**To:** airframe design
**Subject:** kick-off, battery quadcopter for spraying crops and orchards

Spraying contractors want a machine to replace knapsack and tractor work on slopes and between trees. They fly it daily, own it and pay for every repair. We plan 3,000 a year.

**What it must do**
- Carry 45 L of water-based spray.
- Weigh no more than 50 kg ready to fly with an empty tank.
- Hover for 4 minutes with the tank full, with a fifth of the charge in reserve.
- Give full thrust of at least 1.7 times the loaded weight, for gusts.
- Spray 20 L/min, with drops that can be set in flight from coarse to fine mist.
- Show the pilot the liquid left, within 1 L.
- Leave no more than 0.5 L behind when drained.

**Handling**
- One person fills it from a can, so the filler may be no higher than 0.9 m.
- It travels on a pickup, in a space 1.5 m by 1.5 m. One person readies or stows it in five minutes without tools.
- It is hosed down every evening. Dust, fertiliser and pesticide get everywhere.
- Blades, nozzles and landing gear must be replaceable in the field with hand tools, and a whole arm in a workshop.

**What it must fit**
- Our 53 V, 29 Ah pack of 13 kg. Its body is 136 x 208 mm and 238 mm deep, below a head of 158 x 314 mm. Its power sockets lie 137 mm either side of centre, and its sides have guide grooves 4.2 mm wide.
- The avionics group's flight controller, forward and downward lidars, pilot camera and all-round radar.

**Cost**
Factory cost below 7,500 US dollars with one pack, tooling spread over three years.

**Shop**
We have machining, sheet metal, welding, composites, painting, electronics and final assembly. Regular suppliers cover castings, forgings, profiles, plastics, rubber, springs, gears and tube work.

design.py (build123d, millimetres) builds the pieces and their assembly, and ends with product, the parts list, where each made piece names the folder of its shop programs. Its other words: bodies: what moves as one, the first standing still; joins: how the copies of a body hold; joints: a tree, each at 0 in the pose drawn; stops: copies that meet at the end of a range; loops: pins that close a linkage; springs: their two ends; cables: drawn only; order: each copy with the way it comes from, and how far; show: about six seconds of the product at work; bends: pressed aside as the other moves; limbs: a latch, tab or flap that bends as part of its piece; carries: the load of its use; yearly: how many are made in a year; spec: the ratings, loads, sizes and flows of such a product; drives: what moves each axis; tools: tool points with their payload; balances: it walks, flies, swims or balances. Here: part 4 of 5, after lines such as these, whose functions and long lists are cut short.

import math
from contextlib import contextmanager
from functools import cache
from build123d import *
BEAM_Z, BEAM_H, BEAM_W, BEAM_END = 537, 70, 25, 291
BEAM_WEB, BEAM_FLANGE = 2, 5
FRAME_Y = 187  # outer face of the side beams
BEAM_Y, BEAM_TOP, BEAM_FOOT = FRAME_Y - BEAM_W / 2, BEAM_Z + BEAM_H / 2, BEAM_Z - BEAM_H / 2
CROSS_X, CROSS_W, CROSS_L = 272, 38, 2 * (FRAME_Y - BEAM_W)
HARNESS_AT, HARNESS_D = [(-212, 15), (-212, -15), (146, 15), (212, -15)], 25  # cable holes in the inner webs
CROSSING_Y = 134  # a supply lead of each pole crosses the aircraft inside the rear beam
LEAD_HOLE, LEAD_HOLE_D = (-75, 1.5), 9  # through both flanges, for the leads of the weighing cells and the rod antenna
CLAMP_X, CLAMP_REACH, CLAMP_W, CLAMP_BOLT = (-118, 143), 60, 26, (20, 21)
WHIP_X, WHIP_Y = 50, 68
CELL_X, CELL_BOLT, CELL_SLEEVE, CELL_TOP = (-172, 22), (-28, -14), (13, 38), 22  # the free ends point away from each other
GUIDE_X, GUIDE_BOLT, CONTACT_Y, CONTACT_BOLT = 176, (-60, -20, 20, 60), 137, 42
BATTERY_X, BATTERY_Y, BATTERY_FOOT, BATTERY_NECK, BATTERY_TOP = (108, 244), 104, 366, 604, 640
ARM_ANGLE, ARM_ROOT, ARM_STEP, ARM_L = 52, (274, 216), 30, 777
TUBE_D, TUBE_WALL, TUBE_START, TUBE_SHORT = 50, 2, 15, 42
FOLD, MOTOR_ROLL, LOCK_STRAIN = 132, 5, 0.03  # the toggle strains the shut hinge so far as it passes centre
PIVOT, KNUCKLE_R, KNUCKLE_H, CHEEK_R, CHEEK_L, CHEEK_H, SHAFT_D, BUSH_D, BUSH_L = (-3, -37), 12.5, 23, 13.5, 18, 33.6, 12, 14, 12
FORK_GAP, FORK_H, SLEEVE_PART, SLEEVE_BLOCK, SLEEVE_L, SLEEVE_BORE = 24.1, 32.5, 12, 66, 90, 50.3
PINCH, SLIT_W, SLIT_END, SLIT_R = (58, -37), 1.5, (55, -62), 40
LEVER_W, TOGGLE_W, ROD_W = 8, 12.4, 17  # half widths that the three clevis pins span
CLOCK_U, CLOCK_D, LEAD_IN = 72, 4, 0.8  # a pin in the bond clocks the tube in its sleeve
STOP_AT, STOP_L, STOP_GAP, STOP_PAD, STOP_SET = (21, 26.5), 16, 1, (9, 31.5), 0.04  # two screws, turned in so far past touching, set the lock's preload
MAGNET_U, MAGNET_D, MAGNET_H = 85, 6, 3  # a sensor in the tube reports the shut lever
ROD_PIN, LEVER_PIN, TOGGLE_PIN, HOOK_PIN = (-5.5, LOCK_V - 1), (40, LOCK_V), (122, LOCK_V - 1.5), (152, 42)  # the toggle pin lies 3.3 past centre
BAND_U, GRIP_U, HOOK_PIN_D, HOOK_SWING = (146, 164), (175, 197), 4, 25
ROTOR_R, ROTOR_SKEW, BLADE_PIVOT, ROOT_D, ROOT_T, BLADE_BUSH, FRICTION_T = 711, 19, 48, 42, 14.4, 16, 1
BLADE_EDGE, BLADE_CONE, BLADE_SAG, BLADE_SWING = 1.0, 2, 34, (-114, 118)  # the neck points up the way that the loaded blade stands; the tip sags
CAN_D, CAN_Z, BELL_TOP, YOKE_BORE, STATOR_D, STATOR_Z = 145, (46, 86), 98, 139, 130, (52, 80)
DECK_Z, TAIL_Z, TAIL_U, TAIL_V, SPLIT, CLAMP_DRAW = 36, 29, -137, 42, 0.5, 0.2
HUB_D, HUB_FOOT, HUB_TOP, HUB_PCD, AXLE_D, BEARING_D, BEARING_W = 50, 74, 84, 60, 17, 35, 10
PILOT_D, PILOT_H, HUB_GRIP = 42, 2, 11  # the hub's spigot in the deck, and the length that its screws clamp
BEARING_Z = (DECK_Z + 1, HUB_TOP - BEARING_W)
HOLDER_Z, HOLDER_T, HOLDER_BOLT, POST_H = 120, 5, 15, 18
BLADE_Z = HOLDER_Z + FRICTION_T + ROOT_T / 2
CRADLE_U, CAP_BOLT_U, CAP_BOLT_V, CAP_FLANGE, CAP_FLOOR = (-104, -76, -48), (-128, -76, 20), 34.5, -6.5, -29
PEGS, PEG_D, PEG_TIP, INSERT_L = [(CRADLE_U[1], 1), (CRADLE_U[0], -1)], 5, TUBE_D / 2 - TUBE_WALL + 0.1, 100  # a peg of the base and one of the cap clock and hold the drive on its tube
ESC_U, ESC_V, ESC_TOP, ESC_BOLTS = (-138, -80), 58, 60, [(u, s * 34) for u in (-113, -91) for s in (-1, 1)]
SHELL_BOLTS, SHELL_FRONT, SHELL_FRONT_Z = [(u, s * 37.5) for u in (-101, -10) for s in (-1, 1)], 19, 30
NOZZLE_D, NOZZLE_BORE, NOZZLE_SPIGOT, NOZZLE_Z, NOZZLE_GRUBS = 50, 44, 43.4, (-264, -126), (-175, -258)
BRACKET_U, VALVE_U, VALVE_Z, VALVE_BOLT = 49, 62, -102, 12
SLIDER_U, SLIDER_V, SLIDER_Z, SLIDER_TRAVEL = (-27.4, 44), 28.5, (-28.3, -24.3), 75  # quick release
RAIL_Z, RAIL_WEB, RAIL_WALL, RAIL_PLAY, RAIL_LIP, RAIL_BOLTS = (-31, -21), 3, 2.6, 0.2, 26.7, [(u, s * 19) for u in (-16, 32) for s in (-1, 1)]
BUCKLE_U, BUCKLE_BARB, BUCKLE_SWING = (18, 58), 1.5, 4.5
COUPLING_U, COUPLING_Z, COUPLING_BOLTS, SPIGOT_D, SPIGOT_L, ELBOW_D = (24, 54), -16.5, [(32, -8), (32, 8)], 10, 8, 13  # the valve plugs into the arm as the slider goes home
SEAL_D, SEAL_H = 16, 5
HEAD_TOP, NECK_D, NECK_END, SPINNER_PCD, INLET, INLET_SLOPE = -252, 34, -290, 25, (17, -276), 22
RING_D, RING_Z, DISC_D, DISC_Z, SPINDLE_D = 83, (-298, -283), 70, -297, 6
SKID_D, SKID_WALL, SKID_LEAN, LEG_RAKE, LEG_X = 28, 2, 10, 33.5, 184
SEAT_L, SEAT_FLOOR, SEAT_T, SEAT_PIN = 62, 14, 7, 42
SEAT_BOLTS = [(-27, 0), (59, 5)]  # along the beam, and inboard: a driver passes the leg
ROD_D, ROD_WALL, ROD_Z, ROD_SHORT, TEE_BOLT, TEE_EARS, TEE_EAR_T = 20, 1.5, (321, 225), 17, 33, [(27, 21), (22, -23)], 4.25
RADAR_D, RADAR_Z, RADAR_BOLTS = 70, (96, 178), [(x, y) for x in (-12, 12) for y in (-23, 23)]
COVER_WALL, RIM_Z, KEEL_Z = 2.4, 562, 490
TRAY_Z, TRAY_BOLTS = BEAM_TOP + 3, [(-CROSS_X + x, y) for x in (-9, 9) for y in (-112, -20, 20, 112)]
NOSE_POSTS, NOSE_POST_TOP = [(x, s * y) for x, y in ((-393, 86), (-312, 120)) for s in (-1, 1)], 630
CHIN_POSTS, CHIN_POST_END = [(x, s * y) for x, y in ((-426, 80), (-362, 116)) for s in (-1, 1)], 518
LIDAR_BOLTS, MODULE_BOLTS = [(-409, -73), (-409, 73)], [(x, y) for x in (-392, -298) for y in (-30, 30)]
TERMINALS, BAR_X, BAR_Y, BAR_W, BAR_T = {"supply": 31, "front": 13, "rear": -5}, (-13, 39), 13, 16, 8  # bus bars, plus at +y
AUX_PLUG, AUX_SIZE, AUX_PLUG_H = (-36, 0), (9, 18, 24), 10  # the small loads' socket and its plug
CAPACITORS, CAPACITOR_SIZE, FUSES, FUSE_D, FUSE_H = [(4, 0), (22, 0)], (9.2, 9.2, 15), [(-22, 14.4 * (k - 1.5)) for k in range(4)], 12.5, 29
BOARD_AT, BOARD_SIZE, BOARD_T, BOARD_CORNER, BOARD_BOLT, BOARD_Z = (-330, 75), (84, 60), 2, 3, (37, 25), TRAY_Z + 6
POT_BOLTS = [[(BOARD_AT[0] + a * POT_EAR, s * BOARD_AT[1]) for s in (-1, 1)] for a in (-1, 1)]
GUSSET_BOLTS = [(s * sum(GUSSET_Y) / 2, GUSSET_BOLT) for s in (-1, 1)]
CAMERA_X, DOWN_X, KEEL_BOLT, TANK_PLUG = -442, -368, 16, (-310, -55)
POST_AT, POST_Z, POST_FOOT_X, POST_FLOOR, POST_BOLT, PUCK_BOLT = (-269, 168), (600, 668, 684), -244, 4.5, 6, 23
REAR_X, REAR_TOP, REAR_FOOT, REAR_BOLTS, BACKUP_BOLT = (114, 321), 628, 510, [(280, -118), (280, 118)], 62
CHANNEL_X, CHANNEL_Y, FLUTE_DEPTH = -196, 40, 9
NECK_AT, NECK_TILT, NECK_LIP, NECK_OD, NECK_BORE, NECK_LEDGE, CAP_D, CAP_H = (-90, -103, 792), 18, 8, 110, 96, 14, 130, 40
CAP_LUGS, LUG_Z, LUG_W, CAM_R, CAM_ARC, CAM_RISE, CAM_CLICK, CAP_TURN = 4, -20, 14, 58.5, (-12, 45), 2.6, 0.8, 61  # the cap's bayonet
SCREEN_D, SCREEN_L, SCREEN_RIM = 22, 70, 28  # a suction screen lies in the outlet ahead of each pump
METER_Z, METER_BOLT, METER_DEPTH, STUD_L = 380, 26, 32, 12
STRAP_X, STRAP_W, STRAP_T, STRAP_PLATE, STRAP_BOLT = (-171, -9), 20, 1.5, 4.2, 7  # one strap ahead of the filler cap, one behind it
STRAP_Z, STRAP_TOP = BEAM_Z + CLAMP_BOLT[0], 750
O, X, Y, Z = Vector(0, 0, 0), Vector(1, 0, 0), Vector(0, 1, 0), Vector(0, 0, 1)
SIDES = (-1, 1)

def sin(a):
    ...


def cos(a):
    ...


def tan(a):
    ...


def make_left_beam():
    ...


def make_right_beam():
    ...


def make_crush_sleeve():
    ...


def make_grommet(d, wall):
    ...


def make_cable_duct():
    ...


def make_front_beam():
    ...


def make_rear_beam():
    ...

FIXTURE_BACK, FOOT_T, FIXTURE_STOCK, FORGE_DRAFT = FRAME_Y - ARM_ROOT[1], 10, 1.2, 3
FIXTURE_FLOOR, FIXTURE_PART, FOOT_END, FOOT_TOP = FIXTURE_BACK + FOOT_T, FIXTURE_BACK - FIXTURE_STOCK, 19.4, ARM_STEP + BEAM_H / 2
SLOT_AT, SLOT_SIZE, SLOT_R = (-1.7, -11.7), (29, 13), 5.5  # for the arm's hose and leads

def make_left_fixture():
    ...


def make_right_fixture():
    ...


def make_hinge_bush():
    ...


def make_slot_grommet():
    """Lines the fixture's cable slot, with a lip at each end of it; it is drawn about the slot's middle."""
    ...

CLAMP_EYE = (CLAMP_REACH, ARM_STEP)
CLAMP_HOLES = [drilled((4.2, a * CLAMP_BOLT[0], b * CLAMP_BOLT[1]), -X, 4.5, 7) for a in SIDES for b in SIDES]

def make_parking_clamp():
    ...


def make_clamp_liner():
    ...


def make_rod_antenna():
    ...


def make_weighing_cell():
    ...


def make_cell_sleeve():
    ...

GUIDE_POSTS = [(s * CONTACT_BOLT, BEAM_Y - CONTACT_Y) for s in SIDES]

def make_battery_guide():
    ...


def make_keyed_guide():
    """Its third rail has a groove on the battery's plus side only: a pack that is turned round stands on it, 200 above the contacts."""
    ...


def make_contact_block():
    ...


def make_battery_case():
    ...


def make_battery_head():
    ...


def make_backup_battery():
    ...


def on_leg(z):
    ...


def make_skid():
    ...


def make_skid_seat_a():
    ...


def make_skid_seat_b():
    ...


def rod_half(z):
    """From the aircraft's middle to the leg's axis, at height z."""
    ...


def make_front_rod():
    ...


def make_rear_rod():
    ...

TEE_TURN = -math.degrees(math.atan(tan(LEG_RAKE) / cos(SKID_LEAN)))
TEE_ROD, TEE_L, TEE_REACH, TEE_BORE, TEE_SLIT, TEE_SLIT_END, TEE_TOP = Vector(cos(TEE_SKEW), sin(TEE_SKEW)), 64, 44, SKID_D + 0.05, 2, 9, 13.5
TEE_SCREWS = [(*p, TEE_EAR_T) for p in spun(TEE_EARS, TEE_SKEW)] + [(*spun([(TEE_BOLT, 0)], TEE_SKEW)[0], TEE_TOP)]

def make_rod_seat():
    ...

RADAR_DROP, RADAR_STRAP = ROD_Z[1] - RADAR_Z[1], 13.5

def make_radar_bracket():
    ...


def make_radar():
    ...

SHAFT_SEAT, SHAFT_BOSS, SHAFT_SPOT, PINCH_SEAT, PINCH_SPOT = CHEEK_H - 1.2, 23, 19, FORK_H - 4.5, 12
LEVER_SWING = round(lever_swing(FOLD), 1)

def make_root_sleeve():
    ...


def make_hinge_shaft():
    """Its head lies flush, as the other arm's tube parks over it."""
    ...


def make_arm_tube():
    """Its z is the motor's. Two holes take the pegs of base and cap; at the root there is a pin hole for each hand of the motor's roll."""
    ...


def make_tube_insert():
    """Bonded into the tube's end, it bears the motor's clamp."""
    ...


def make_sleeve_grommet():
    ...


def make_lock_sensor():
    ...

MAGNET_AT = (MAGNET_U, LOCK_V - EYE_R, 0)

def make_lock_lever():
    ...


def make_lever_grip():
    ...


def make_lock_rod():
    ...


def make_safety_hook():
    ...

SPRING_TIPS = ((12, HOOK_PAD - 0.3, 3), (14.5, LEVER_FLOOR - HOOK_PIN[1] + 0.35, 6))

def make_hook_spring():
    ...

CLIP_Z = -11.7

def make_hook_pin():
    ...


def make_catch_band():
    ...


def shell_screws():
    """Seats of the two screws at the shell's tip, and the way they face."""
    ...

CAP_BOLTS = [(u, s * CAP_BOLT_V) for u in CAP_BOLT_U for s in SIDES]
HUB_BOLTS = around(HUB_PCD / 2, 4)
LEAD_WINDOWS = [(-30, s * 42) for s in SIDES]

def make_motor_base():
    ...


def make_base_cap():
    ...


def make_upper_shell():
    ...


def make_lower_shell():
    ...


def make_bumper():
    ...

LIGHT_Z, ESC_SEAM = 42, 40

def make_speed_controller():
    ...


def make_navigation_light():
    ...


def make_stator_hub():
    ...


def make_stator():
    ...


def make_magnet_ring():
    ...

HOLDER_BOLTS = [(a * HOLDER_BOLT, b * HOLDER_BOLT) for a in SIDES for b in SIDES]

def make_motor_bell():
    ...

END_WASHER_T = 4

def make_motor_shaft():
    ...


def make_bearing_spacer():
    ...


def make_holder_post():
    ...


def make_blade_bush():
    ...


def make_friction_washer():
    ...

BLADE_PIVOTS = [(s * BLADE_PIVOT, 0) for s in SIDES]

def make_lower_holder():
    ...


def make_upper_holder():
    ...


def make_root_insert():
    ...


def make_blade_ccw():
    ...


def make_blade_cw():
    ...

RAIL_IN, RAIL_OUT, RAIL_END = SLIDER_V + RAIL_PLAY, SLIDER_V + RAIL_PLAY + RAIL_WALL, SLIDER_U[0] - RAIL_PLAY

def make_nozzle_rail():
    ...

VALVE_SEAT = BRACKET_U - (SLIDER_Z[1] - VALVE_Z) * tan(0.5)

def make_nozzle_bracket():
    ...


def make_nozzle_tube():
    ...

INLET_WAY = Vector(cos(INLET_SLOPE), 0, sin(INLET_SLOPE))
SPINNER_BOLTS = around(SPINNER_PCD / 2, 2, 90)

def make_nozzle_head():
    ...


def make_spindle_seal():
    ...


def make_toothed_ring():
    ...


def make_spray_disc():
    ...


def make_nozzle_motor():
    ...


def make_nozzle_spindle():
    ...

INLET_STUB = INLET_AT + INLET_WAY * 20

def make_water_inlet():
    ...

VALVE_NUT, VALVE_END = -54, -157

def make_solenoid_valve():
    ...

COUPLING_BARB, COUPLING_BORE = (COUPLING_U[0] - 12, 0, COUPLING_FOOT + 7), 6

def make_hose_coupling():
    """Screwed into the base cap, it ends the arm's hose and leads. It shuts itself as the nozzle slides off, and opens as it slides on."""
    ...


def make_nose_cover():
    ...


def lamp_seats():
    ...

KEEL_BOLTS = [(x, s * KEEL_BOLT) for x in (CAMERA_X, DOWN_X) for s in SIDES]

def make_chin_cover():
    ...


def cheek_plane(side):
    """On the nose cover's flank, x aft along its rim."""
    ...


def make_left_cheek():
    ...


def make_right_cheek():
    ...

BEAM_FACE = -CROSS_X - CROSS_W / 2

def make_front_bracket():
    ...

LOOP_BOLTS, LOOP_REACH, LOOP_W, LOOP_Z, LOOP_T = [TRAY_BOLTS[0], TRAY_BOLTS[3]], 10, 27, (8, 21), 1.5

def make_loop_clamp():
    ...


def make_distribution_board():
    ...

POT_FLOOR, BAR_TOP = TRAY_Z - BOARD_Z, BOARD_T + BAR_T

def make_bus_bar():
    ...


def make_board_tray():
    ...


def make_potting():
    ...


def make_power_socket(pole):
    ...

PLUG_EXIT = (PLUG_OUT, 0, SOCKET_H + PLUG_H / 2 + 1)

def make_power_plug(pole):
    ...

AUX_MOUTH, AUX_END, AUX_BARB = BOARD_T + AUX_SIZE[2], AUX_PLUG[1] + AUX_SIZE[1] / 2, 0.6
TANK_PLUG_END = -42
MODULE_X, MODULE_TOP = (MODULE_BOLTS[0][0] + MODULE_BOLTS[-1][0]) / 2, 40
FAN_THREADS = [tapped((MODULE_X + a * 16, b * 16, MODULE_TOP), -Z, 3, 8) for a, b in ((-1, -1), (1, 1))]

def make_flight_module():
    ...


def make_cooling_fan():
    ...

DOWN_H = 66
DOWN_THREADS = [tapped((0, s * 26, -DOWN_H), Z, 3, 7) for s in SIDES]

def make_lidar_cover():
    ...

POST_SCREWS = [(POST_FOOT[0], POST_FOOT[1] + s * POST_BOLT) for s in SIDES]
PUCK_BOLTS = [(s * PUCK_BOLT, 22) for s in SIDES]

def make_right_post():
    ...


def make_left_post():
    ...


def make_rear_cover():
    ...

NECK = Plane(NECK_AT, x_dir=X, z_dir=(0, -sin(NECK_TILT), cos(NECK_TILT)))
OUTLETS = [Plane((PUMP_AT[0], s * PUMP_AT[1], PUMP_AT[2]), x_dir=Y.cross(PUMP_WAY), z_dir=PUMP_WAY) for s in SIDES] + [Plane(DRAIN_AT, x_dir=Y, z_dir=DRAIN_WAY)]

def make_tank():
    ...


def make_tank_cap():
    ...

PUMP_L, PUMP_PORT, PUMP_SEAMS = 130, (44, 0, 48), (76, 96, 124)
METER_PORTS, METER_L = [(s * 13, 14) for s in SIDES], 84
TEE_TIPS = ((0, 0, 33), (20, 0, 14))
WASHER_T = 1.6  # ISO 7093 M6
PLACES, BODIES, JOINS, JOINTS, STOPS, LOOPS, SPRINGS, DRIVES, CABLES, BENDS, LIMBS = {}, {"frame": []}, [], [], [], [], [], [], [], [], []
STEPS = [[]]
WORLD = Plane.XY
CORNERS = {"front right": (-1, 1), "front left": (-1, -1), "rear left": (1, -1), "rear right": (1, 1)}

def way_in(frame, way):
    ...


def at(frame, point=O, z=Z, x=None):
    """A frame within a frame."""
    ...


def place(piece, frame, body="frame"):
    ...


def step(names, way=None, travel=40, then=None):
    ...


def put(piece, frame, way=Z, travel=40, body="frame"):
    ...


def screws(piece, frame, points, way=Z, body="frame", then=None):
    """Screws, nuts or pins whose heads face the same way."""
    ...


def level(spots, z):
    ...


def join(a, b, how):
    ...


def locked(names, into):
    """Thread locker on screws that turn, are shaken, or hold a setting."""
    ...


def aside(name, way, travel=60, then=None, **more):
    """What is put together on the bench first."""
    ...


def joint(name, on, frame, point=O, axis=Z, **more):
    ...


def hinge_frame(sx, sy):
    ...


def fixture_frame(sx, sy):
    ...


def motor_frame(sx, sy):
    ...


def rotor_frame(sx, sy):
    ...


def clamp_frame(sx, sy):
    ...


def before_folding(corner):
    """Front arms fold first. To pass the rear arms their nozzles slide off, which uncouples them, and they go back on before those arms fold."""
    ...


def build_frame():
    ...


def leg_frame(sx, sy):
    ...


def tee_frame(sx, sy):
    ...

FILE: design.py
def build_skid(sy):
    skid = put("Skid", Plane((0, sy * rod_half(SKID_D / 2), SKID_D / 2), x_dir=X, z_dir=(0, -cos(SKID_LEAN), -sy * sin(SKID_LEAN))))
    for sx in SIDES:
        seat = leg_frame(sx, sy)
        join(put("Rod seat", tee_frame(sx, sy), Y, (seat.origin - tee_frame(sx, sy).origin).length + 30), skid, "clamp")
        put("Skid seat A" if sx != sy else "Skid seat B", seat, travel=55)
        screws("Screw M4x40", seat, [(0, sx * sy * 16.9, -SEAT_PIN)], Y * sx * sy)
        screws("Locknut M4", seat, [(0, -sx * sy * 16.9, -SEAT_PIN)], Y * -sx * sy)


RADAR = at(WORLD, (on_leg(ROD_Z[1])[0], 0, RADAR_Z[1]))


def build_landing_gear():
    with aside("landing gear", -Z, 10):
        build_skid(-1)
        for sx, z, piece in zip(SIDES, ROD_Z, ("Front rod", "Rear rod")):
            across = Vector(cos(TEE_TURN), 0, -sx * sin(TEE_TURN))
            put(piece, Plane((sx * on_leg(z)[0], 0, z), x_dir=across, z_dir=across.cross(Y)), Y)
        put("Radar bracket", RADAR, Y, 240)
        screws("Screw M4x30", RADAR, [(0, 0, RADAR_DROP - ROD_D / 2)], -Z)
        screws("Locknut M4", RADAR, [(0, 0, RADAR_DROP + RADAR_STRAP + 0.5)])
        put("Radar", RADAR, -Z)
        screws("Screw M3x8", RADAR, level(RADAR_BOLTS, 3))
        with aside("right skid", Y):
            build_skid(1)
        for sx, sy in CORNERS.values():
            tee = tee_frame(sx, sy)
            s = math.copysign(1, tee.z_dir.X) * sx
            for screw, spots, high in (("Screw M4x16", TEE_SCREWS[:2], TEE_EAR_T), ("Screw M4x35", TEE_SCREWS[2:], TEE_TOP)):
                screws(screw, tee, level(spots, s * high), Z * s)
                screws("Locknut M4", tee, level(spots, -s * high), Z * -s)
    for sy, beam in zip(SIDES, ("Left beam-1", "Right beam-1")):
        locked(screws("Screw M6x14", WORLD, [(sx * (LEG_X + x), sy * (BEAM_Y - y), BEAM_FOOT - SEAT_T) for sx in SIDES for x, y in SEAT_BOLTS], -Z), beam)


def build_fittings():
    for sy in SIDES:
        for sx, x in zip(SIDES, CELL_X):
            cell = at(WORLD, (x, sy * BEAM_Y, BEAM_TOP), x=X * sx)
            name = put("Weighing cell", cell)
            screws("Screw M4x12", cell, [(b, 0, 6) for b in CELL_BOLT])
            join(put("Cell sleeve", cell, Z, 20), name, "glue")
        guide = at(WORLD, (GUIDE_X, sy * BEAM_Y, BEAM_TOP), x=X * -sy)
        put("Battery guide" if sy < 0 else "Keyed guide", guide, travel=120)
        screws("Screw M4x10", guide, [(x, 0, 3) for x in GUIDE_BOLT])
        put("Contact block", at(guide, (0, BEAM_Y - CONTACT_Y, 3)))
        screws("Tapping screw 3.5x13", guide, level(GUIDE_POSTS, 7))
        for sx in SIDES:
            clamp = clamp_frame(sx, sy)
            name = put("Parking clamp", clamp, X)
            screws("Screw M4x10", clamp, [(4.2 - CLAMP_BOLT[1] * tan(0.5), *h["at"][1:]) for h in CLAMP_HOLES], X)
            join(put("Clamp liner", at(clamp, (*CLAMP_EYE, 0), x=-X), -X), name, "glue")
            if sx < 0:
                put("Rod antenna", at(clamp, (WHIP_X, WHIP_Y, 0), Y), travel=10)
    backup = at(WORLD, (CROSS_X + 10, 0, BEAM_TOP))
    put("Backup battery", backup)
    screws("Screw M4x10", backup, [(0, s * BACKUP_BOLT, 3) for s in SIDES])


def build_motor(corner, frame):
    arm, rotor = f"{corner} arm", f"{corner} rotor"
    with aside(f"{corner} motor", frame.z_dir):
        hub, inner = put("Stator hub", frame, body=arm), []
        for z, way in zip(BEARING_Z, (-frame.z_dir, frame.z_dir)):
            rings = step([place("Bearing outer ring", at(frame, (0, 0, z)), arm), place("Bearing inner ring", at(frame, (0, 0, z)), rotor)], way, 15)
            join(rings[0], hub, "press")
            inner.append(rings[1])
            if z == BEARING_Z[0]:
                put("Bearing spacer", at(frame, (0, 0, z + BEARING_W)), body=rotor)
        stator = put("Stator", frame, body=arm)
        join(stator, hub, "glue")
        with aside(f"{corner} bell", frame.z_dir):
            bell = put("Motor bell", rotor_frame(*CORNERS[corner]), body=rotor)
            shaft = put("Motor shaft", frame, travel=65, body=rotor)
            magnets = put("Magnet ring", frame, -Z, 50, rotor)
        join(shaft, bell, "press")
        join(magnets, bell, "glue")
        put("Shaft washer", at(frame, (0, 0, BEARING_Z[0] - END_WASHER_T)), -Z, 10, rotor)
        locked(screws("Button screw M8x16", frame, [(0, 0, BEARING_Z[0] - END_WASHER_T)], -Z, rotor), shaft)
    joint(rotor, arm, frame, (0, 0, BEARING_Z[1]))
    DRIVES.append({"joint": rotor, "by": [stator, magnets], "rated": 16, "peak": 32, "speed": 14400, "brake": False})  # 60 rpm/V, 100 A steady and 200 A peak in the phases, direct drive
    return hub


def build_nozzle(corner, frame, rail):
    nozzle, disc, buckle = (f"{corner} {name}" for name in ("nozzle", "disc", "buckle"))
    with aside(nozzle, frame.x_dir, SLIDER_TRAVEL):
        bracket = put("Nozzle bracket", frame, body=nozzle)
        put("Solenoid valve", frame, X, body=nozzle)
        screws("Tapping screw 2.9x13", frame, [(VALVE_SEAT + 3, s * VALVE_BOLT, VALVE_Z) for s in SIDES], X, nozzle)
        tube = put("Nozzle tube", frame, -Z, 60, nozzle)
        with aside(f"{nozzle} head", -frame.z_dir, 80):
            head = put("Nozzle head", frame, body=nozzle)
            join(put("Spindle seal", at(frame, (0, 0, HEAD_TOP - SEAL_H)), Z, 8, nozzle), head, "press")
            motor = step([place("Nozzle motor", frame, nozzle), place("Nozzle spindle", frame, disc)], frame.z_dir, 50)
            screws("Screw M3x45", frame, level(SPINNER_BOLTS, NECK_END), -Z, nozzle)
            put("Water inlet", frame, INLET_WAY, 12, nozzle)
            join(put("Toothed ring", frame, -Z, 20, nozzle), head, "glue")
            put("Spray disc", frame, -Z, 12, disc)
            locked(screws("Button screw M3x8", frame, [(0, 0, DISC_Z)], -Z, disc), motor[1])
        for s in SIDES:
            locked(screws("Set screw M3x5", frame, [(0, s * NOZZLE_D / 2, z) for z in NOZZLE_GRUBS], Y * s, nozzle), tube)
    root = (BUCKLE_U[0], RAIL_IN + RAIL_WALL / 2, sum(RAIL_Z) / 2)
    LIMBS.append({"name": buckle, "of": rail, "box": [(BUCKLE_U[0], SLIDER_V - BUCKLE_BARB - 0.5, RAIL_Z[0] - 1), (BUCKLE_U[1] + 1, RAIL_OUT + 1, RAIL_Z[1] + 1)],
                  "at": tuple(frame.from_local_coords(root)), "axis": tuple(frame.z_dir), "range": [0, BUCKLE_SWING]})
    joint(nozzle, f"{corner} arm", frame, (0, 0, SLIDER_Z[0]), X, type="slide", range=[0, SLIDER_TRAVEL], comes_out=True, after={buckle: BUCKLE_SWING}, holds_by=[rail, bracket])
    joint(disc, nozzle, frame, (0, 0, HEAD_TOP + 30))
    DRIVES.append({"joint": disc, "by": motor, "rated": 0.12, "peak": 0.25, "speed": 120000, "brake": False})


def build_pin(piece, root, point, half, way, body):
    """A clevis pin with its head toward way, and its circlip."""
    pin = at(root, (*point, 0), way)
    name = put(piece, pin, Z, 2 * half + 4, body)
    join(put("Pin circlip", at(pin, (0, 0, -half - 0.85), x=-Y), -X, 8, body), name, "snap")


def build_lever(corner, frame, band):
    arm, lever, hook = f"{corner} arm", f"{corner} lever", f"{corner} hook"
    pin = at(frame, (*HOOK_PIN, 0))
    with aside(f"{corner} lock", -frame.x_dir, 4, frame.y_dir * 30):
        name = put("Lock lever", frame, body=lever)
        with aside(f"{corner} catch", frame.y_dir, 25):
            catch = put("Safety hook", pin, body=hook)
            spring = put("Hook spring", pin, Z, 8, lever)
        axle = put("Hook pin", pin, Z, 28, lever)
        join(put("Circlip", at(pin, (0, 0, CLIP_Z)), -X, 8, lever), axle, "snap")
        join(put("Lever grip", frame, X, 25, lever), name, "glue")
        join(put("Lock magnet", at(frame, MAGNET_AT, Y), -Z, 5, lever), name, "glue")
    SPRINGS.append({"copy": spring, "from": [lever, tuple(pin.from_local_coords(SPRING_TIPS[1]))], "to": [hook, tuple(pin.from_local_coords(SPRING_TIPS[0]))]})
    joint(lever, arm, frame, (*LEVER_PIN, 0), range=[0, LEVER_SWING], after=before_folding(corner), holds_by=[catch, band])
    joint(hook, lever, pin, O, -Z, range=[0, HOOK_SWING])


def build_arm(corner, sx, sy):
    arm, link, root, frame = f"{corner} arm", f"{corner} rod", hinge_frame(sx, sy), motor_frame(sx, sy)
    fixture, ribs = f"{'Left' if sy < 0 else 'Right'} fixture-{1 if sx < 0 else 2}", Z * -sy
    with aside(arm, root.x_dir, 30):
        tube = put("Arm tube", at(frame, (-ARM_L, 0, 0)), body=arm)
        join(put("Tube insert", at(frame, (-TUBE_SHORT - INSERT_L, 0, 0), X), Z, INSERT_L + 5, arm), tube, "glue")
        join(put("Lock sensor", root, -X, MAGNET_U, arm), tube, "glue")
        band = put("Catch band", root, -X, 160, arm)
        sleeve = put("Root sleeve", root, -X, 80, arm)
        join(put("Dowel 4x6", at(root, (CLOCK_U, TUBE_D / 2 - 3.4, 0), Y), Z, 8, arm), sleeve, "glue")
        join(put("Sleeve grommet", at(root, (SLEEVE_PART, 0, 0), -X), Z, 30, arm), sleeve, "snap")
        stops = locked(screws("Set screw M6x16", root, [(STOP_L - STOP_SET, STOP_AT[0], s * STOP_AT[1]) for s in SIDES], X, arm), sleeve)
        screws("Screw M5x65", root, [Vector(PINCH) + ribs * PINCH_SEAT], ribs, arm)
        screws("Locknut M5", root, [Vector(PINCH) - ribs * PINCH_SEAT], -ribs, arm)
        with aside(f"{corner} drive", frame.z_dir, 30):
            base = put("Motor base", frame, body=arm)
            shell = put("Upper shell", frame, body=arm)
            for p, n in shell_screws():
                screws("Button screw M3x8", frame, [p], n, arm)
            hub = build_motor(corner, frame)
            locked(screws("Screw M6x20", frame, level(HUB_BOLTS, DECK_Z - HUB_GRIP), -Z, arm), hub)
            put("Speed controller", frame, body=arm)
            screws("Screw M3x10", frame, level(ESC_BOLTS, TAIL_Z + 4), Z, arm)
            put("Navigation light", at(frame, (ESC_U[0], 0, LIGHT_Z)), -X, body=arm)
            screws("Screw M3x8", frame, [(ESC_U[0] - 3, s * 22, LIGHT_Z) for s in SIDES], -X, arm)
        with aside(f"{corner} cap", -frame.z_dir, 30):
            cap = put("Base cap", frame, body=arm)
            put("Hose coupling", frame, Z, 25, arm)
            screws("Sunk screw M4x10", frame, level(COUPLING_BOLTS, RAIL_Z[1]), -Z, arm)
        locked(screws("Screw M5x16", frame, level(CAP_BOLTS, CAP_FLANGE), -Z, arm), base)
        join(put("Bumper", frame, -Z, 45, arm), shell, "glue")
        put("Lower shell", frame, -Z, 35, arm)
        screws("Screw M3x8", frame, level(SHELL_BOLTS, CAP_FLANGE - 2), -Z, arm)
        rail = put("Nozzle rail", frame, -Z, 15, arm)
        screws("Sunk screw M4x10", frame, level(RAIL_BOLTS, RAIL_Z[1] - RAIL_WEB), -Z, arm)
        build_lever(corner, root, band)
        build_pin("Lever pin", root, LEVER_PIN, LEVER_W, Z, arm)
    for a, b, how in ((band, tube, "glue"), (sleeve, tube, "glue"), (base, tube, "clamp"), (cap, tube, "clamp")):
        join(a, b, how)
    put("Hinge shaft", at(root, (*PIVOT, 0), ribs), Z, 82, arm)
    for piece, depth in (("Washer M6", SHAFT_SEAT), ("Locknut M6", SHAFT_SEAT + WASHER_T)):
        screws(piece, root, [Vector(PIVOT) - ribs * depth], -ribs, arm, Y * sy * 60)
    put("Lock rod", root, Y, 20, link)
    build_pin("Rod pin", root, ROD_PIN, ROD_W, -ribs, link)
    build_pin("Toggle pin", root, TOGGLE_PIN, TOGGLE_W, -ribs, link)
    joint(link, f"{corner} lever", root, (*TOGGLE_PIN, 0))
    LOOPS.append({"between": [link, "frame"], "at": tuple(root.from_local_coords((*ROD_PIN, 0))), "axis": tuple(root.z_dir)})
    joint(arm, "frame", root, (*PIVOT, 0), -Z, range=[-LOCK_STRAIN, FOLD], after=before_folding(corner), holds_by=[stops[0], fixture])
    BENDS.append([f"Clamp liner-{2 + sy + (sx < 0)}", tube])
    STOPS.append({"joint": arm, "at": -LOCK_STRAIN, "between": [stops[0], fixture]})
    build_nozzle(corner, frame, rail)

def build_rotor(corner, sx, sy):
    rotor, frame = f"{corner} rotor", rotor_frame(sx, sy)
    holder = put("Lower holder", frame, body=rotor)
    step([place("Holder post", at(frame, p), rotor) for p in level(HOLDER_BOLTS, HOLDER_Z)], frame.z_dir)
    for s, letter in zip(SIDES, "AB"):
        pivot = at(frame, (s * BLADE_PIVOT, 0, HOLDER_Z), x=X * s)
        put("Blade bush", pivot, body=rotor)
        washer = put("Friction washer", pivot, body=rotor)
        eye, body = at(pivot, (0, 0, BLADE_Z - HOLDER_Z)), f"{corner} blade {letter}"
        with aside(body, eye.z_dir, 40):
            insert = put("Root insert", eye, body=body)
            blade = put("Clockwise blade" if sx == sy else "Anticlockwise blade", eye, body=body)
        join(blade, insert, "overmould")
        put("Friction washer", at(pivot, (0, 0, ROOT_T + FRICTION_T)), body=rotor)
        put("Wave washer", at(pivot, (0, 0, ROOT_T + 2 * FRICTION_T)), body=rotor)
        joint(body, rotor, eye, range=sorted(-sx * sy * a for a in BLADE_SWING), holds_by=[washer, blade])
    put("Upper holder", at(frame, (0, 0, HOLDER_Z + POST_H)), body=rotor)
    locked(screws("Screw M5x55", frame, level(HOLDER_BOLTS, HOLDER_Z + POST_H + HOLDER_T), Z, rotor), next(c for c in BODIES[rotor] if "bell" in c))
    locked(screws("Button screw M8x35", frame, level(BLADE_PIVOTS, HOLDER_Z + POST_H + HOLDER_T), Z, rotor), holder)


def board_frame(side):
    return at(WORLD, (BOARD_AT[0], side * BOARD_AT[1], BOARD_Z))


def plug_frame(side, name, pole):
    """The arms' plugs point aft and away from the other bar; both supply plugs point outboard, so that their leads run as a pair."""
    turn = pole * 50 if name != "supply" else side * (15 if pole == side else 30)
    return at(board_frame(side), (TERMINALS[name], pole * BAR_Y, BAR_TOP), x=(cos(turn), sin(turn), 0))


def build_power_module(side):
    frame, name = board_frame(side), "left" if side < 0 else "right"
    with aside(f"{name} power module", Z):
        tray = put("Board tray", frame)
        with aside(f"{name} board", Z):
            board = put("Distribution board", frame)
            socket = put("Load socket", frame)
            for part in [socket, *step([place("Fuse holder", at(frame, p)) for p in level(FUSES, BOARD_T)], Z)]:
                join(part, board, "solder")
            for pole in SIDES:
                join(put("Bus bar", at(frame, (0, pole * BAR_Y, BOARD_T))), board, "solder")
                for terminal in TERMINALS:
                    step([place(f"{'Power' if pole > 0 else 'Minus'} {half}", plug_frame(side, terminal, pole)) for half in ("socket", "plug")], Z, 12)
        resin = place("Potting", frame)
        STEPS[-1].append({"put": [resin], "in_place": "poured"})
    join(resin, tray, "glue")
    join(resin, board, "glue")
    join(put("Load plug", frame, travel=12), socket, "snap")


def build_nose():
    put("Front bracket", WORLD, travel=80)
    screws("Screw M4x12", WORLD, [(BEAM_FACE - 3.02, y, z) for y, z in GUSSET_BOLTS], -X)
    step([place("Loop clamp", at(WORLD, p, x=X * p[1])) for p in level(LOOP_BOLTS, TRAY_Z)], Z)
    screws("Screw M4x10", WORLD, [(*p, TRAY_Z + LOOP_T * (p in LOOP_BOLTS)) for p in TRAY_BOLTS])
    put("Forward lidar", WORLD, travel=60)
    put("Flight module", at(WORLD, (0, 0, TRAY_Z)))
    screws("Tapping screw 2.9x9.5", WORLD, level(LIDAR_BOLTS + MODULE_BOLTS, TRAY_Z + 3))
    put("Cooling fan", at(WORLD, (MODULE_X, 0, TRAY_Z + MODULE_TOP)))
    screws("Screw M3x16", WORLD, level([h["at"] for h in FAN_THREADS], TRAY_Z + MODULE_TOP + 10))
    for s in SIDES:
        build_power_module(s)
    screws("Tapping screw 3.5x13", WORLD, level(POT_BOLTS[0], TRAY_Z + 3))
    screws("Screw M4x12", WORLD, level(POT_BOLTS[1], TRAY_Z + 3))
    with aside("nose", Z, 90):
        nose = put("Nose cover", WORLD)
        for s, piece in zip(SIDES, ("Left cheek", "Right cheek")):
            join(put(piece, cheek_plane(s)), nose, "weld")
    step([place("Tapping screw 3.5x13", at(WORLD, p, -Z)) for p in level(NOSE_POSTS, NOSE_POST_TOP - 2.5)], -Z, NOSE_POST_TOP - KEEL_Z)  # up through the hollow posts
    with aside("chin", -Z, 75):
        chin = put("Chin cover", WORLD)
        for s, (p, n) in zip(SIDES, lamp_seats()):
            seat = at(WORLD, p, n, Z.cross(n) * s)
            pod, lens = step([place("Headlight", seat), place("Headlight lens", seat)], n, 12)
            join(pod, chin, "glue")
            join(lens, pod, "glue")
        socket = step([place(piece, at(WORLD, (*TANK_PLUG, KEEL_Z))) for piece in ("Tank socket", "Tank plug")], -Z, 12)[0]
        join(socket, chin, "snap")
        put("Pilot camera", at(WORLD, (CAMERA_X, 0, KEEL_Z)), -Z)
        down = at(WORLD, (DOWN_X, 0, KEEL_Z))
        put("Downward lidar", down, -Z)
        screws("Screw M3x8", WORLD, level(KEEL_BOLTS, KEEL_Z + COVER_WALL))
        put("Lidar cover", down, -Z, 70)
        screws("Button screw M3x8", down, level([h["at"] for h in DOWN_THREADS], -DOWN_H - 2), -Z)
    screws("Tapping screw 3.5x13", WORLD, level(CHIN_POSTS, CHIN_POST_END - COVER_WALL), -Z)
    for s, piece in zip(SIDES, ("Left antenna post", "Right antenna post")):
        post = at(WORLD, (POST_AT[0], s * POST_AT[1], 0))
        put(piece, post, travel=130)
        screws("Screw M3x10", post, [(x, s * y, BEAM_TOP + POST_FLOOR) for x, y in POST_SCREWS])
        put("Satellite antenna", at(post, (0, 0, POST_Z[2])))
        screws("Tapping screw 2.9x13", post, [(x, s * y, POST_Z[2] + 4) for x, y in PUCK_BOLTS])
    put("Rear cover", WORLD, travel=125)
    screws("Screw M4x10", WORLD, level(REAR_BOLTS, BEAM_TOP + 3))


METER = Plane((CHANNEL_X - STUD_L, 0, METER_Z), x_dir=-Y, z_dir=-X)


def tee_on_meter(side):
    return Plane(METER.from_local_coords((-side * METER_PORTS[1][0], METER_L / 2, METER_PORTS[1][1])), x_dir=Y * side, z_dir=Z)


def build_tank():
    """Tank, pumps and meter are one unit, which drops straight in."""
    with aside("tank", Z, 600):
        tank = put("Tank", WORLD)
        for frame in OUTLETS:
            join(put("Tank outlet", frame), tank, "weld")
        for s in SIDES:
            join(put("Meter stud", at(METER, (s * METER_BOLT, 0, -STUD_L))), tank, "weld")
        neck = put("Filler neck", NECK)
        join(neck, tank, "weld")
        join(put("Strainer", NECK, travel=100), neck, "rests")
        with aside("cap", NECK.z_dir, 45, turn={"at": NECK_AT, "axis": tuple(NECK.z_dir), "angle": CAP_TURN}):
            cap = put("Tank cap", NECK)
            join(put("Relief valve", NECK), cap, "snap")
            join(put("Cap gasket", NECK, -Z), cap, "press")
        join(cap, neck, "snap")
        with aside("meter", METER.z_dir, 40):
            meter = put("Flow meter", METER)
            for s in SIDES:
                join(put("Hose tee", tee_on_meter(s)), meter, "glue")
        screws("Tapping screw 3.5x13", METER, [(s * METER_BOLT, 0, 4) for s in SIDES])
        for frame, name in zip(OUTLETS, ("left impeller", "right impeller", None)):
            if name:
                put("Suction screen", frame, travel=SCREEN_L + 5)
            put("Outlet gasket", frame, travel=10)
            if name:
                pump = step([place("Pump", frame), place("Impeller", frame, name), place("Union nut", frame)], frame.z_dir, 20)
                joint(name, "frame", frame, (0, 0, 70))
                DRIVES.append({"joint": name, "by": pump[:2], "rated": 0.15, "peak": 0.3, "speed": 48000, "brake": False})
            else:
                put("Drain cap", frame, travel=20)
    for k in range(4):
        join(tank, f"Cell sleeve-{k + 1}", "rests")
    for x in STRAP_X:
        put("Tank strap", at(WORLD, (x, 0, 0)), travel=270)
        for s in SIDES:
            screws("Screw M4x10", WORLD, [(x + a * STRAP_BOLT, s * (FRAME_Y + STRAP_PLATE), STRAP_Z) for a in SIDES], Y * s)
    battery = step([place("Battery case", at(WORLD, (GUIDE_X, 0, BATTERY_FOOT))), place("Battery head", at(WORLD, (GUIDE_X, 0, BATTERY_NECK)))], Z, 280)
    for guide in ("Battery guide-1", "Keyed guide-1"):
        join(battery[1], guide, "rests")
        join(battery[0], guide, "snap")


build_frame()
build_landing_gear()
build_fittings()
for _corner, _signs in CORNERS.items():
    build_arm(_corner, *_signs)
build_nose()
build_tank()
for _corner, _signs in CORNERS.items():
    build_rotor(_corner, *_signs)


AUX_TOP, MODULE_BACK, MODULE_Z = BOARD_Z + AUX_MOUTH + AUX_PLUG_H, MODULE_X + 42, TRAY_Z + 22
# Through a hinge: diameter, finish, place across the fixture's slot, in the tube, and up the slot.
LANES = {"hose": (10, "black rubber", -9.5, -8, 0), "plus": (6, "red rubber", -0.6, 0.6, -2.2), "minus": (6, "black rubber", 6.4, 7.6, -2.2), "nozzle": (4, "black rubber", 2.9, 4.1, 2.9), "signal": (3, "black rubber", 8, 9.2, 3)}
LANE_Y = -5
# The slack that a folding arm draws out lies coiled in its tube: radius and starting angle of each lane.
INSERT_U = ARM_L - TUBE_SHORT - INSERT_L
COIL_U, COIL_PITCH, COIL_TURNS, COILS = 175, 140, 3, {"hose": (14, 180), "plus": (17, 252), "minus": (17, 108), "nozzle": (17, 324), "signal": (17, 36)}


def run(body, frame, *points):
    """Points (x, y, z) of a cable on one body; three more numbers give its direction there."""
    return [(body, frame.from_local_coords(p[:3]), way_in(frame, p[3:]) if p[3:] else None) for p in points]


def side_run(side, *points):
    return run("frame", WORLD, *[tuple(c * side if k % 3 == 1 else c for k, c in enumerate(p)) for p in points])


def cable(d, finish, *runs):
    points, through = [p for r in runs for p in r], []
    for k, (body, point, way) in enumerate(points):
        if way is None:
            back, ahead = point - points[max(k - 1, 0)][1], points[min(k + 1, len(points) - 1)][1] - point
            way = sum((v / v.length ** 2 for v in (back, ahead) if v.length), O)
        through.append([body, tuple(point), tuple(way.normalized())])
    CABLES.append({"d": d, "finish": finish, "through": through})


def terminal(side, name, pole, way=1):
    return run("frame", plug_frame(side, name, pole), (*PLUG_EXIT, way, 0, 0))


def aux_plug(side, dy):
    x, y = BOARD_AT[0] + AUX_PLUG[0], BOARD_AT[1] + side * AUX_PLUG[1] + dy
    return side_run(side, (x, y, AUX_TOP, 0, 0, 1), (x + 22, y, AUX_TOP + 16, 1, 0, 0), (x + 70, y, AUX_TOP + 12, 1, 0, -0.3))


def module_plug(side, y, z=0, way=1):
    return side_run(side, (MODULE_BACK, y, MODULE_Z + z, way, 0, 0))


def into_beam(side, dy, dz):
    """Down behind the front beam, and aft inside the side beam."""
    x, z = HARNESS_AT[1][0], BEAM_Z + HARNESS_AT[1][1] + dz
    return side_run(side, (-262, 92 + dy, 594 + dz / 2), (-241, 110 + dy, 566), (-232, 140 + dy / 2, z + 9), (x, 163, z, 0.62, 0.78, 0), (x + 40, BEAM_Y - 1, z, 1, 0, 0))


def out_of_beam(side, dz):
    x, z = HARNESS_AT[3][0], BEAM_Z + HARNESS_AT[3][1] + dz
    return side_run(side, (x - 40, BEAM_Y - 1, z, 1, 0, 0), (x, 163, z, 0.62, -0.78, -0.1), (228, 143 + dz / 2, 508), (250, 139 + dz, 496, 1, 0.1, -0.15))


def through_loop(side, x):
    return side_run(side, (x, LOOP_BOLTS[1][1] + LOOP_REACH, TRAY_Z + sum(LOOP_Z) / 2, 0.1, 1, -0.25))


def through_arm(corner, lane):
    (sx, sy), (_, _, slot, v, up) = CORNERS[corner], LANES[lane]
    (r, start), y = COILS[lane], -sy * (SLOT_AT[1] + up)
    coil = [(COIL_U + COIL_PITCH * a / 360, r * cos(start + a), r * sin(start + a), COIL_PITCH / math.tau, -r * sin(start + a), r * cos(start + a)) for a in range(0, 360 * COIL_TURNS + 1, 90)]
    return (run("frame", fixture_frame(sx, sy), (slot, y, FIXTURE_BACK - 14, 0, 0, 1), (slot, y, FIXTURE_FLOOR, 0, 0, 1))
            + run(f"{corner} arm", hinge_frame(sx, sy), *[(u, v, sy * (LANE_Y + up), 1, 0, 0) for u in (TUBE_START + 12, MAGNET_U + 15)], *coil, (INSERT_U + 10, (r - 5) * cos(start), (r - 5) * sin(start), 1, 0, 0)))


def to_controller(corner, side, drop=0, wide=0):
    """Out of the tube's end, round under the deck and back through its window."""
    (u, v), turn = LEAD_WINDOWS[1], [(-TUBE_SHORT, 7 - drop, 3 + 2 * drop, 1, 0, 0), (-16, 8, 4 + drop, 1, 0.15, 0.08), (1 + drop, 27, 10, -0.1, 0.88, 0.46)]
    points = turn + [(u, v + wide, DECK_Z - 1.5, -0.75, 0.08, 0.62), (u - 16, v + wide, DECK_Z + 3, -1, 0, 0), (ESC_U[1], v + wide, DECK_Z + 3, -1, 0, 0)]
    return run(f"{corner} arm", motor_frame(*CORNERS[corner]), *[tuple(c * side if k % 3 == 1 else c for k, c in enumerate(p)) for p in points])


def wire_arm(corner, sx, sy):
    arm, nozzle, frame, tee = f"{corner} arm", f"{corner} nozzle", motor_frame(sx, sy), tee_on_meter(sy)

    def feed(lane, start, dy, dz):
        x = sx * (ARM_ROOT[0] + LANES[lane][2])
        way = through_loop(sy, x - 3) if sx < 0 else into_beam(sy, dy, dz) + out_of_beam(sy, dz)
        return start + way + through_arm(corner, lane)

    for lane, pole in (("plus", 1), ("minus", -1)):
        outer = pole == sy
        way = [(-290, 109 + 3 * sx, 612 + 4 * sx)] if outer else [(-302, 44, 625 + 3.5 * sx), (-272, 62, 627 + 3.5 * sx), (-268 + 4 * sx, 92, 612)]
        start = terminal(sy, "front" if sx < 0 else "rear", pole) + side_run(sy, *way)
        cable(*LANES[lane][:2], feed(lane, start, pole * sy * 4, pole * sy * 3.1), to_controller(corner, pole))
    cable(*LANES["signal"][:2], feed("signal", module_plug(sy, 30, 4 * sx) + side_run(sy, (-279, 38, MODULE_Z + 4 * sx), (-272, 66, MODULE_Z + 4 * sx)), -10, 8), to_controller(corner, 1, 5, 5))
    cable(*LANES["nozzle"][:2], feed("nozzle", aux_plug(sy, 4 - 2 * sx), 11, -8.2),
          run(arm, frame, (-TUBE_SHORT, 10, -8, 1, 0, 0), (COUPLING_U[0], 8.5, -6, 1, 0, 0)))
    command = run(arm, frame, (ESC_U[1], -36, DECK_Z + 3, 1, 0, 0), (-46, -36, DECK_Z + 3, 1, 0, 0), (-30, -37, DECK_Z - 2, 0.7, 0, -0.7), (-6, -22, 4), (COUPLING_U[0], -8.5, -6, 1, 0, 0))
    cable(3, "black rubber", command)
    cable(2, "black rubber", run(arm, hinge_frame(sx, sy), *[(u, TUBE_D / 2 - TUBE_WALL - 1.5, 0, 1, 0, 0) for u in (MAGNET_U + 8, COIL_U + COIL_PITCH * COIL_TURNS)], (INSERT_U, 17.5, 0, 1, 0, 0)), to_controller(corner, -1, 5, 5))
    cable(4, "black rubber", run(nozzle, frame, (8, 0, HEAD_TOP + 62, 0, 0, 1), (8, 0, VALVE_Z - 22, 0, 0, 1), (30, 0, VALVE_Z, 1, 0, 0), (VALVE_SEAT + 0.15, 0, VALVE_Z, 1, 0, 0)))
    for v in (-14, 0, 14):
        cable(6, "black rubber", run(arm, frame, (ESC_U[1], v, DECK_Z + 3, 1, 0, 0), (-65, v, DECK_Z + 3.1, 1, 0, 0.05), (-51, v, STATOR_Z[0] - 4, 0.6, 0, 0.8)))
    cable(2, "black rubber", run(arm, frame, (ESC_U[0] - 2, 27, LIGHT_Z, 0, 1, 0), (ESC_U[0], 40, LIGHT_Z, 0.3, 1, 0)))
    if sx < 0:
        hose = run("frame", tee, (*TEE_TIPS[0], 0, 0, 1)) + side_run(sy, (-241, 50, 508), (-245, 96, 556), (-252, 132, 579.5, -0.35, 0.9, 0.08))
    else:
        hose = run("frame", tee, (*TEE_TIPS[1], 1, 0, 0)) + side_run(sy, (-231, 66, 440), (-237, 100, 448), (-203, 152, 456), (-150, 165, 457, 1, 0, 0), (120, 165, 460, 1, 0, 0), (205, 142, 474), (243, 141, 490))
    cable(*LANES["hose"][:2], hose, through_arm(corner, "hose"), run(arm, frame, (-TUBE_SHORT, 0, -8, 1, 0, 0), (*COUPLING_BARB, 1, 0, 0)))
    cable(11, "white plastic", run(nozzle, frame, (VALVE_U, 0, VALVE_END, 0, 0, -1), (VALVE_U, 0, VALVE_END - 14, 0, 0, -1), (INLET_STUB.X, 0, INLET_STUB.Z + 20, 0, 0, -1)))


def from_tank_plug(dy):
    return run("frame", WORLD, (TANK_PLUG[0], TANK_PLUG[1] + dy, KEEL_Z + TANK_PLUG_END, 0, 0, -1), (TANK_PLUG[0] + 22, TANK_PLUG[1] + 10 + 2 * dy, KEEL_Z + TANK_PLUG_END - 24, 1, 0.5, -0.3))


def upper_lane(side, dz, dy=0, end=None):
    """Forward along the upper shelf of a side beam's duct, from its rear grommet or from x = end, and out behind the front beam."""
    (front, high), rear, y = HARNESS_AT[0], HARNESS_AT[2][0], BEAM_Y - 1 - dy
    z = BEAM_Z + high + dz
    start = [(rear - dy, 163, z, -0.62, 0.76, 0), (rear - 45, y, z, -1, 0, 0)] if end is None else [(end, y, z, -1, 0, 0)]
    return side_run(side, *start, (front + 45, y, z, -1, 0, 0), (front + dy, 163, z, -0.6, -0.79, 0.05))


def through_flange(side, up, dx=0):
    z = BEAM_Z + up * BEAM_H / 2
    return side_run(side, *[(LEAD_HOLE[0] + dx, BEAM_Y - LEAD_HOLE[1], h, 0, 0, -1) for h in sorted((z, z - up * (BEAM_FLANGE + 3)), reverse=True)])


def wire_supply(s):
    """The right contact is plus, the left one minus. Each sends one lead to the power module of its side, and one through the rear beam to the other:
    so each side beam carries plus and minus as a pair, whose fields cancel before they reach flight module and antennas."""
    pole, web, gap = "red rubber" if s > 0 else "black rubber", CROSS_X - CROSS_W / 2, 5.2
    cable(10, pole, side_run(s, (GUIDE_X - 6, CONTACT_Y + 3, BEAM_TOP + 3, -0.55, 0.35, -0.76)), upper_lane(s, gap), side_run(s, (-238, 124, 572), (-260, 102, 600)), terminal(s, "supply", s, -1))
    out = side_run(s, (GUIDE_X + 8, CONTACT_Y, BEAM_TOP + 3, 0.55, 0.05, -0.83), (218, 142, 547), (web, CROSSING_Y, BEAM_Z + gap, 0.85, -0.5, 0), (CROSS_X + s * gap, 90, BEAM_Z + gap, 0, -1, 0))
    back = side_run(-s, (CROSS_X + s * gap, 90, BEAM_Z - gap, 0, 1, 0), (web, CROSSING_Y, BEAM_Z - gap, -0.85, 0.5, 0), (215, 142, 534), (178, 142, 542))
    cable(10, pole, out, back, upper_lane(-s, -gap), side_run(-s, (-240, 118, 560), (-254, 96, 592)), terminal(-s, "supply", s, -1))


def wire_side(s):
    pump = OUTLETS[s > 0]
    cable(12, "black rubber", run("frame", pump, (*PUMP_PORT, 1, 0, 0.15)), side_run(s, (-200, 36, 274)), run("frame", METER, (-s * METER_PORTS[1][0], -METER_L / 2, METER_PORTS[1][1], 0, 1, 0)))
    to_socket = run("frame", WORLD, (TANK_PLUG[0] - 34, TANK_PLUG[1] + 3 * s, 530), (TANK_PLUG[0], TANK_PLUG[1] + 3 * s, KEEL_Z + COVER_WALL + 5, 0, 0, -1))
    below = side_run(1, (-384, 50, 556, 0, 0, -1), (-376, 0, 540)) if s > 0 else side_run(-1, (-384, 50, 556, 0.2, 0, -1))
    cable(4, "black rubber", aux_plug(s, -3)[:1], side_run(s, (-376, 62, AUX_TOP + 12), (-384, 52, 590, 0, 0, -1)), below, to_socket)
    cable(3, "black rubber", side_run(s, (-372, 37, MODULE_Z + 12, 0, 1, 0), (-381, 48, 590, 0, 0, -1)), below, to_socket)
    cable(5, "black rubber", from_tank_plug(2.5 * s), side_run(s, (-246, 42, 400), (-238, 42, 350), (-232, 46, 290)), run("frame", pump, (26.4, 0, 105, -1, 0, 0)))
    for k, x in zip(SIDES, CELL_X):
        cell = side_run(s, (x - k * 35, BEAM_Y, 580, -k, 0, 0), (LEAD_HOLE[0] + k * 14, BEAM_Y - 1, 582, -k, 0, 0))
        cable(3, "black rubber", cell, through_flange(s, 1, 1.5 * k), upper_lane(s, -1.6 * k, 6.5, LEAD_HOLE[0] - 22), side_run(s, (-230, 132, 570 - 2 * k), (-268, 68 - 2 * k, 588)), module_plug(s, 22, -4 * k, -1))
    cable(2.5, "black rubber", module_plug(s, 34, 10), side_run(s, (-278, 52, 602), (-274, 90, 598)), through_loop(s, -271), side_run(s, (-277, 140, 587), (POST_AT[0] - 6, POST_AT[1] - 14, POST_Z[0] + 2, 0, 0.35, 1), (POST_AT[0], POST_AT[1], POST_Z[2], 0, 0, 1)))
    whip = side_run(s, (LEAD_HOLE[0] - 12, BEAM_Y + 16, BEAM_FOOT - 16), (CLAMP_X[0] + 8, FRAME_Y + WHIP_X, BEAM_Z - WHIP_Y - 6, -0.8, 0.4, -0.4))
    cable(2.5, "black rubber", module_plug(s, 14, 10), into_beam(s, -6, -4), side_run(s, (LEAD_HOLE[0] - 14, BEAM_Y - 5, BEAM_FOOT + 18, 1, 0, 0)), through_flange(s, -1), whip)
    lamp, way = lamp_seats()[s > 0]
    up = side_run(s, (-386, 56, 562, 0.1, 0, 1), (-385, 56, 582, 0, -0.1, 1), (-378, 37, MODULE_Z, 0.2, -1, 0))
    cable(3, "black rubber", run("frame", WORLD, (*(lamp - way * 7), *-way)), side_run(s, (-430, 71, 540), (-398, 66, 546)), up)
    cable(4, "black rubber", side_run(s, (DOWN_X if s > 0 else CAMERA_X, 0, KEEL_Z, 0, 0, 1), (-378 if s > 0 else -420, 22, 520), (-388, 49, 545)), up)
    cable(4, "black rubber", aux_plug(s, -7)[:1], side_run(s, (-363, 56, AUX_TOP + 11, 0.1, -1, 0), (-356, 37, MODULE_Z + 10, 0.2, -0.5, -0.8)))


def wire_sensors():
    radar, leg = RADAR.origin.X, leg_frame(1, 1)
    cable(4, "black rubber", side_run(1, (-405, 0, MODULE_Z, 1, 0, 0), (MODULE_X - 42, 0, MODULE_Z, 1, 0, 0)))
    cable(2, "black rubber", side_run(1, (MODULE_X + 20, 0, TRAY_Z + MODULE_TOP + 6, 1, 0, 0), (MODULE_X + 34, 0, TRAY_Z + MODULE_TOP, 0.7, 0, -0.7)))
    cable(3, "black rubber", from_tank_plug(0), side_run(1, (-250, -8, METER_Z + 48), (METER.origin.X - 24, 0, METER_Z + 27, 0.2, 0, -1)))
    cable(3, "black rubber", module_plug(1, 8, -8), into_beam(1, 0, 0), out_of_beam(1, 0)[:3], side_run(1, (238, 146, 490)), run("frame", leg, (0, -24, -80), (0, -16, -130, 0, 0, -1), (0, -16, -250, 0, 0, -1)),
          side_run(1, (radar - 18, 172, ROD_Z[1] + 14), (radar - 12, 130, ROD_Z[1], 0, -1, 0), (radar - 12, 60, ROD_Z[1], 0, -1, 0), (radar, 32, RADAR_Z[1], 0.2, -0.3, -1)))
    cable(4, "black rubber", module_plug(-1, 8, -8), into_beam(-1, 0, 0), out_of_beam(-1, 0), side_run(-1, (284, 120, 497), (298, 96, 530, 0, -0.2, 1), (297, 76, 578), (CROSS_X + 14, 52, 590, -0.3, -1, 0)))
    contact = side_run(-1, (GUIDE_X - 15, CONTACT_Y - 8, BEAM_TOP + 3, 0, 0.2, -1), (GUIDE_X - 18, 146, 554))
    cable(3, "black rubber", contact, upper_lane(-1, 0, -5), side_run(-1, (-236, 134, 562), (-262, 60, 586)), module_plug(-1, 14, -8, -1))


for _corner, _signs in CORNERS.items():
    wire_arm(_corner, *_signs)
for _side in SIDES:
    wire_supply(_side)
    wire_side(_side)
wire_sensors()


def copies(piece, shape):
    return [place * shape for place in PLACES[piece]]


if __name__ == "__main__":
    assembly = Compound(children=[
        *copies("Left beam", make_left_beam()),  # Left beam
        *copies("Right beam", make_right_beam()),  # Right beam
        *copies("Front beam", make_front_beam()),  # Front beam
        *copies("Rear beam", make_rear_beam()),  # Rear beam
        *copies("Left fixture", make_left_fixture()),  # Left fixture
        *copies("Right fixture", make_right_fixture()),  # Right fixture
        *copies("Parking clamp", make_parking_clamp()),  # Parking clamp
        *copies("Clamp liner", make_clamp_liner()),  # Clamp liner
        *copies("Cell sleeve", make_cell_sleeve()),  # Cell sleeve
        *copies("Battery guide", make_battery_guide()),  # Battery guide
        *copies("Keyed guide", make_keyed_guide()),  # Keyed guide
        *copies("Skid", make_skid()),  # Skid
        *copies("Skid seat A", make_skid_seat_a()),  # Skid seat A
        *copies("Skid seat B", make_skid_seat_b()),  # Skid seat B
        *copies("Front rod", make_front_rod()),  # Front rod
        *copies("Rear rod", make_rear_rod()),  # Rear rod
        *copies("Rod seat", make_rod_seat()),  # Rod seat
        *copies("Radar bracket", make_radar_bracket()),  # Radar bracket
        *copies("Root sleeve", make_root_sleeve()),  # Root sleeve
        *copies("Hinge shaft", make_hinge_shaft()),  # Hinge shaft
        *copies("Lock lever", make_lock_lever()),  # Lock lever
        *copies("Lever grip", make_lever_grip()),  # Lever grip
        *copies("Lock rod", make_lock_rod()),  # Lock rod
        *copies("Safety hook", make_safety_hook()),  # Safety hook
        *copies("Hook pin", make_hook_pin()),  # Hook pin
        *copies("Catch band", make_catch_band()),  # Catch band
        *copies("Motor base", make_motor_base()),  # Motor base
        *copies("Base cap", make_base_cap()),  # Base cap
        *copies("Upper shell", make_upper_shell()),  # Upper shell
        *copies("Lower shell", make_lower_shell()),  # Lower shell
        *copies("Bumper", make_bumper()),  # Bumper
        *copies("Stator hub", make_stator_hub()),  # Stator hub
        *copies("Motor bell", make_motor_bell()),  # Motor bell
        *copies("Motor shaft", make_motor_shaft()),  # Motor shaft
        *copies("Bearing spacer", make_bearing_spacer()),  # Bearing spacer
        *copies("Lower holder", make_lower_holder()),  # Lower holder
        *copies("Upper holder", make_upper_holder()),  # Upper holder
        *copies("Holder post", make_holder_post()),  # Holder post
        *copies("Blade bush", make_blade_bush()),  # Blade bush
        *copies("Root insert", make_root_insert()),  # Root insert
        *copies("Anticlockwise blade", make_blade_ccw()),  # Anticlockwise blade
        *copies("Clockwise blade", make_blade_cw()),  # Clockwise blade
        *copies("Nozzle bracket", make_nozzle_bracket()),  # Nozzle bracket
        *copies("Nozzle tube", make_nozzle_tube()),  # Nozzle tube
        *copies("Nozzle head", make_nozzle_head()),  # Nozzle head
        *copies("Toothed ring", make_toothed_ring()),  # Toothed ring
        *copies("Spray disc", make_spray_disc()),  # Spray disc
        *copies("Nose cover", make_nose_cover()),  # Nose cover
        *copies("Chin cover", make_chin_cover()),  # Chin cover
        *copies("Left cheek", make_left_cheek()),  # Left cheek
        *copies("Right cheek", make_right_cheek()),  # Right cheek
        *copies("Lidar cover", make_lidar_cover()),  # Lidar cover
        *copies("Front bracket", make_front_bracket()),  # Front bracket
        *copies("Distribution board", make_distribution_board()),  # Distribution board
        *copies("Left antenna post", make_left_post()),  # Left antenna post
        *copies("Right antenna post", make_right_post()),  # Right antenna post
        *copies("Rear cover", make_rear_cover()),  # Rear cover
        *copies("Tank", make_tank()),  # Tank
        *copies("Tank cap", make_tank_cap()),  # Tank cap

        *copies("Crush sleeve", make_crush_sleeve()),  # Crush sleeve
        *copies("Nozzle rail", make_nozzle_rail()),  # Nozzle rail
        *copies("Tube insert", make_tube_insert()),  # Tube insert
        *copies("Bus bar", make_bus_bar()),  # Bus bar
        *copies("Board tray", make_board_tray()),  # Board tray
        *copies("Cable duct", make_cable_duct()),  # Cable duct
        *copies("Arm tube", make_arm_tube()),  # Arm tube
        *copies("Hinge bush", make_hinge_bush()),  # Hinge bush
        *copies("Slot grommet", make_slot_grommet()),  # Slot grommet
        *copies("Sleeve grommet", make_sleeve_grommet()),  # Sleeve grommet
        *copies("Grommet", make_grommet(HARNESS_D, BEAM_WEB)),  # Grommet
        *copies("Small grommet", make_grommet(LEAD_HOLE_D, BEAM_FLANGE)),  # Small grommet
        *copies("Loop clamp", make_loop_clamp()),  # Loop clamp
        *copies("Lock sensor", make_lock_sensor()),  # Lock sensor
        *copies("Spindle seal", make_spindle_seal()),  # Spindle seal
        *copies("Hook spring", make_hook_spring()),  # Hook spring
        *copies("Stator", make_stator()),  # Stator
        *copies("Magnet ring", make_magnet_ring()),  # Magnet ring
        *copies("Speed controller", make_speed_controller()),  # Speed controller
        *copies("Navigation light", make_navigation_light()),  # Navigation light
        *copies("Friction washer", make_friction_washer()),  # Friction washer
        *copies("Nozzle motor", make_nozzle_motor()),  # Nozzle motor
        *copies("Nozzle spindle", make_nozzle_spindle()),  # Nozzle spindle
        *copies("Water inlet", make_water_inlet()),  # Water inlet
        *copies("Solenoid valve", make_solenoid_valve()),  # Solenoid valve
        *copies("Hose coupling", make_hose_coupling()),  # Hose coupling
        *copies("Rod antenna", make_rod_antenna()),  # Rod antenna
        *copies("Weighing cell", make_weighing_cell()),  # Weighing cell
        *copies("Contact block", make_contact_block()),  # Contact block
        *copies("Battery case", make_battery_case()),  # Battery case
        *copies("Battery head", make_battery_head()),  # Battery head
        *copies("Backup battery", make_backup_battery()),  # Backup battery
        *copies("Radar", make_radar()),  # Radar
        *copies("Flight module", make_flight_module()),  # Flight module
        *copies("Cooling fan", make_cooling_fan()),  # Cooling fan
        *copies("Potting", make_potting()),  # Potting
        *copies("Power socket", make_power_socket(1)),  # Power socket
        *copies("Power plug", make_power_plug(1)),  # Power plug
        *copies("Minus socket", make_power_socket(-1)),  # Minus socket
        *copies("Minus plug", make_power_plug(-1)),  # Minus plug
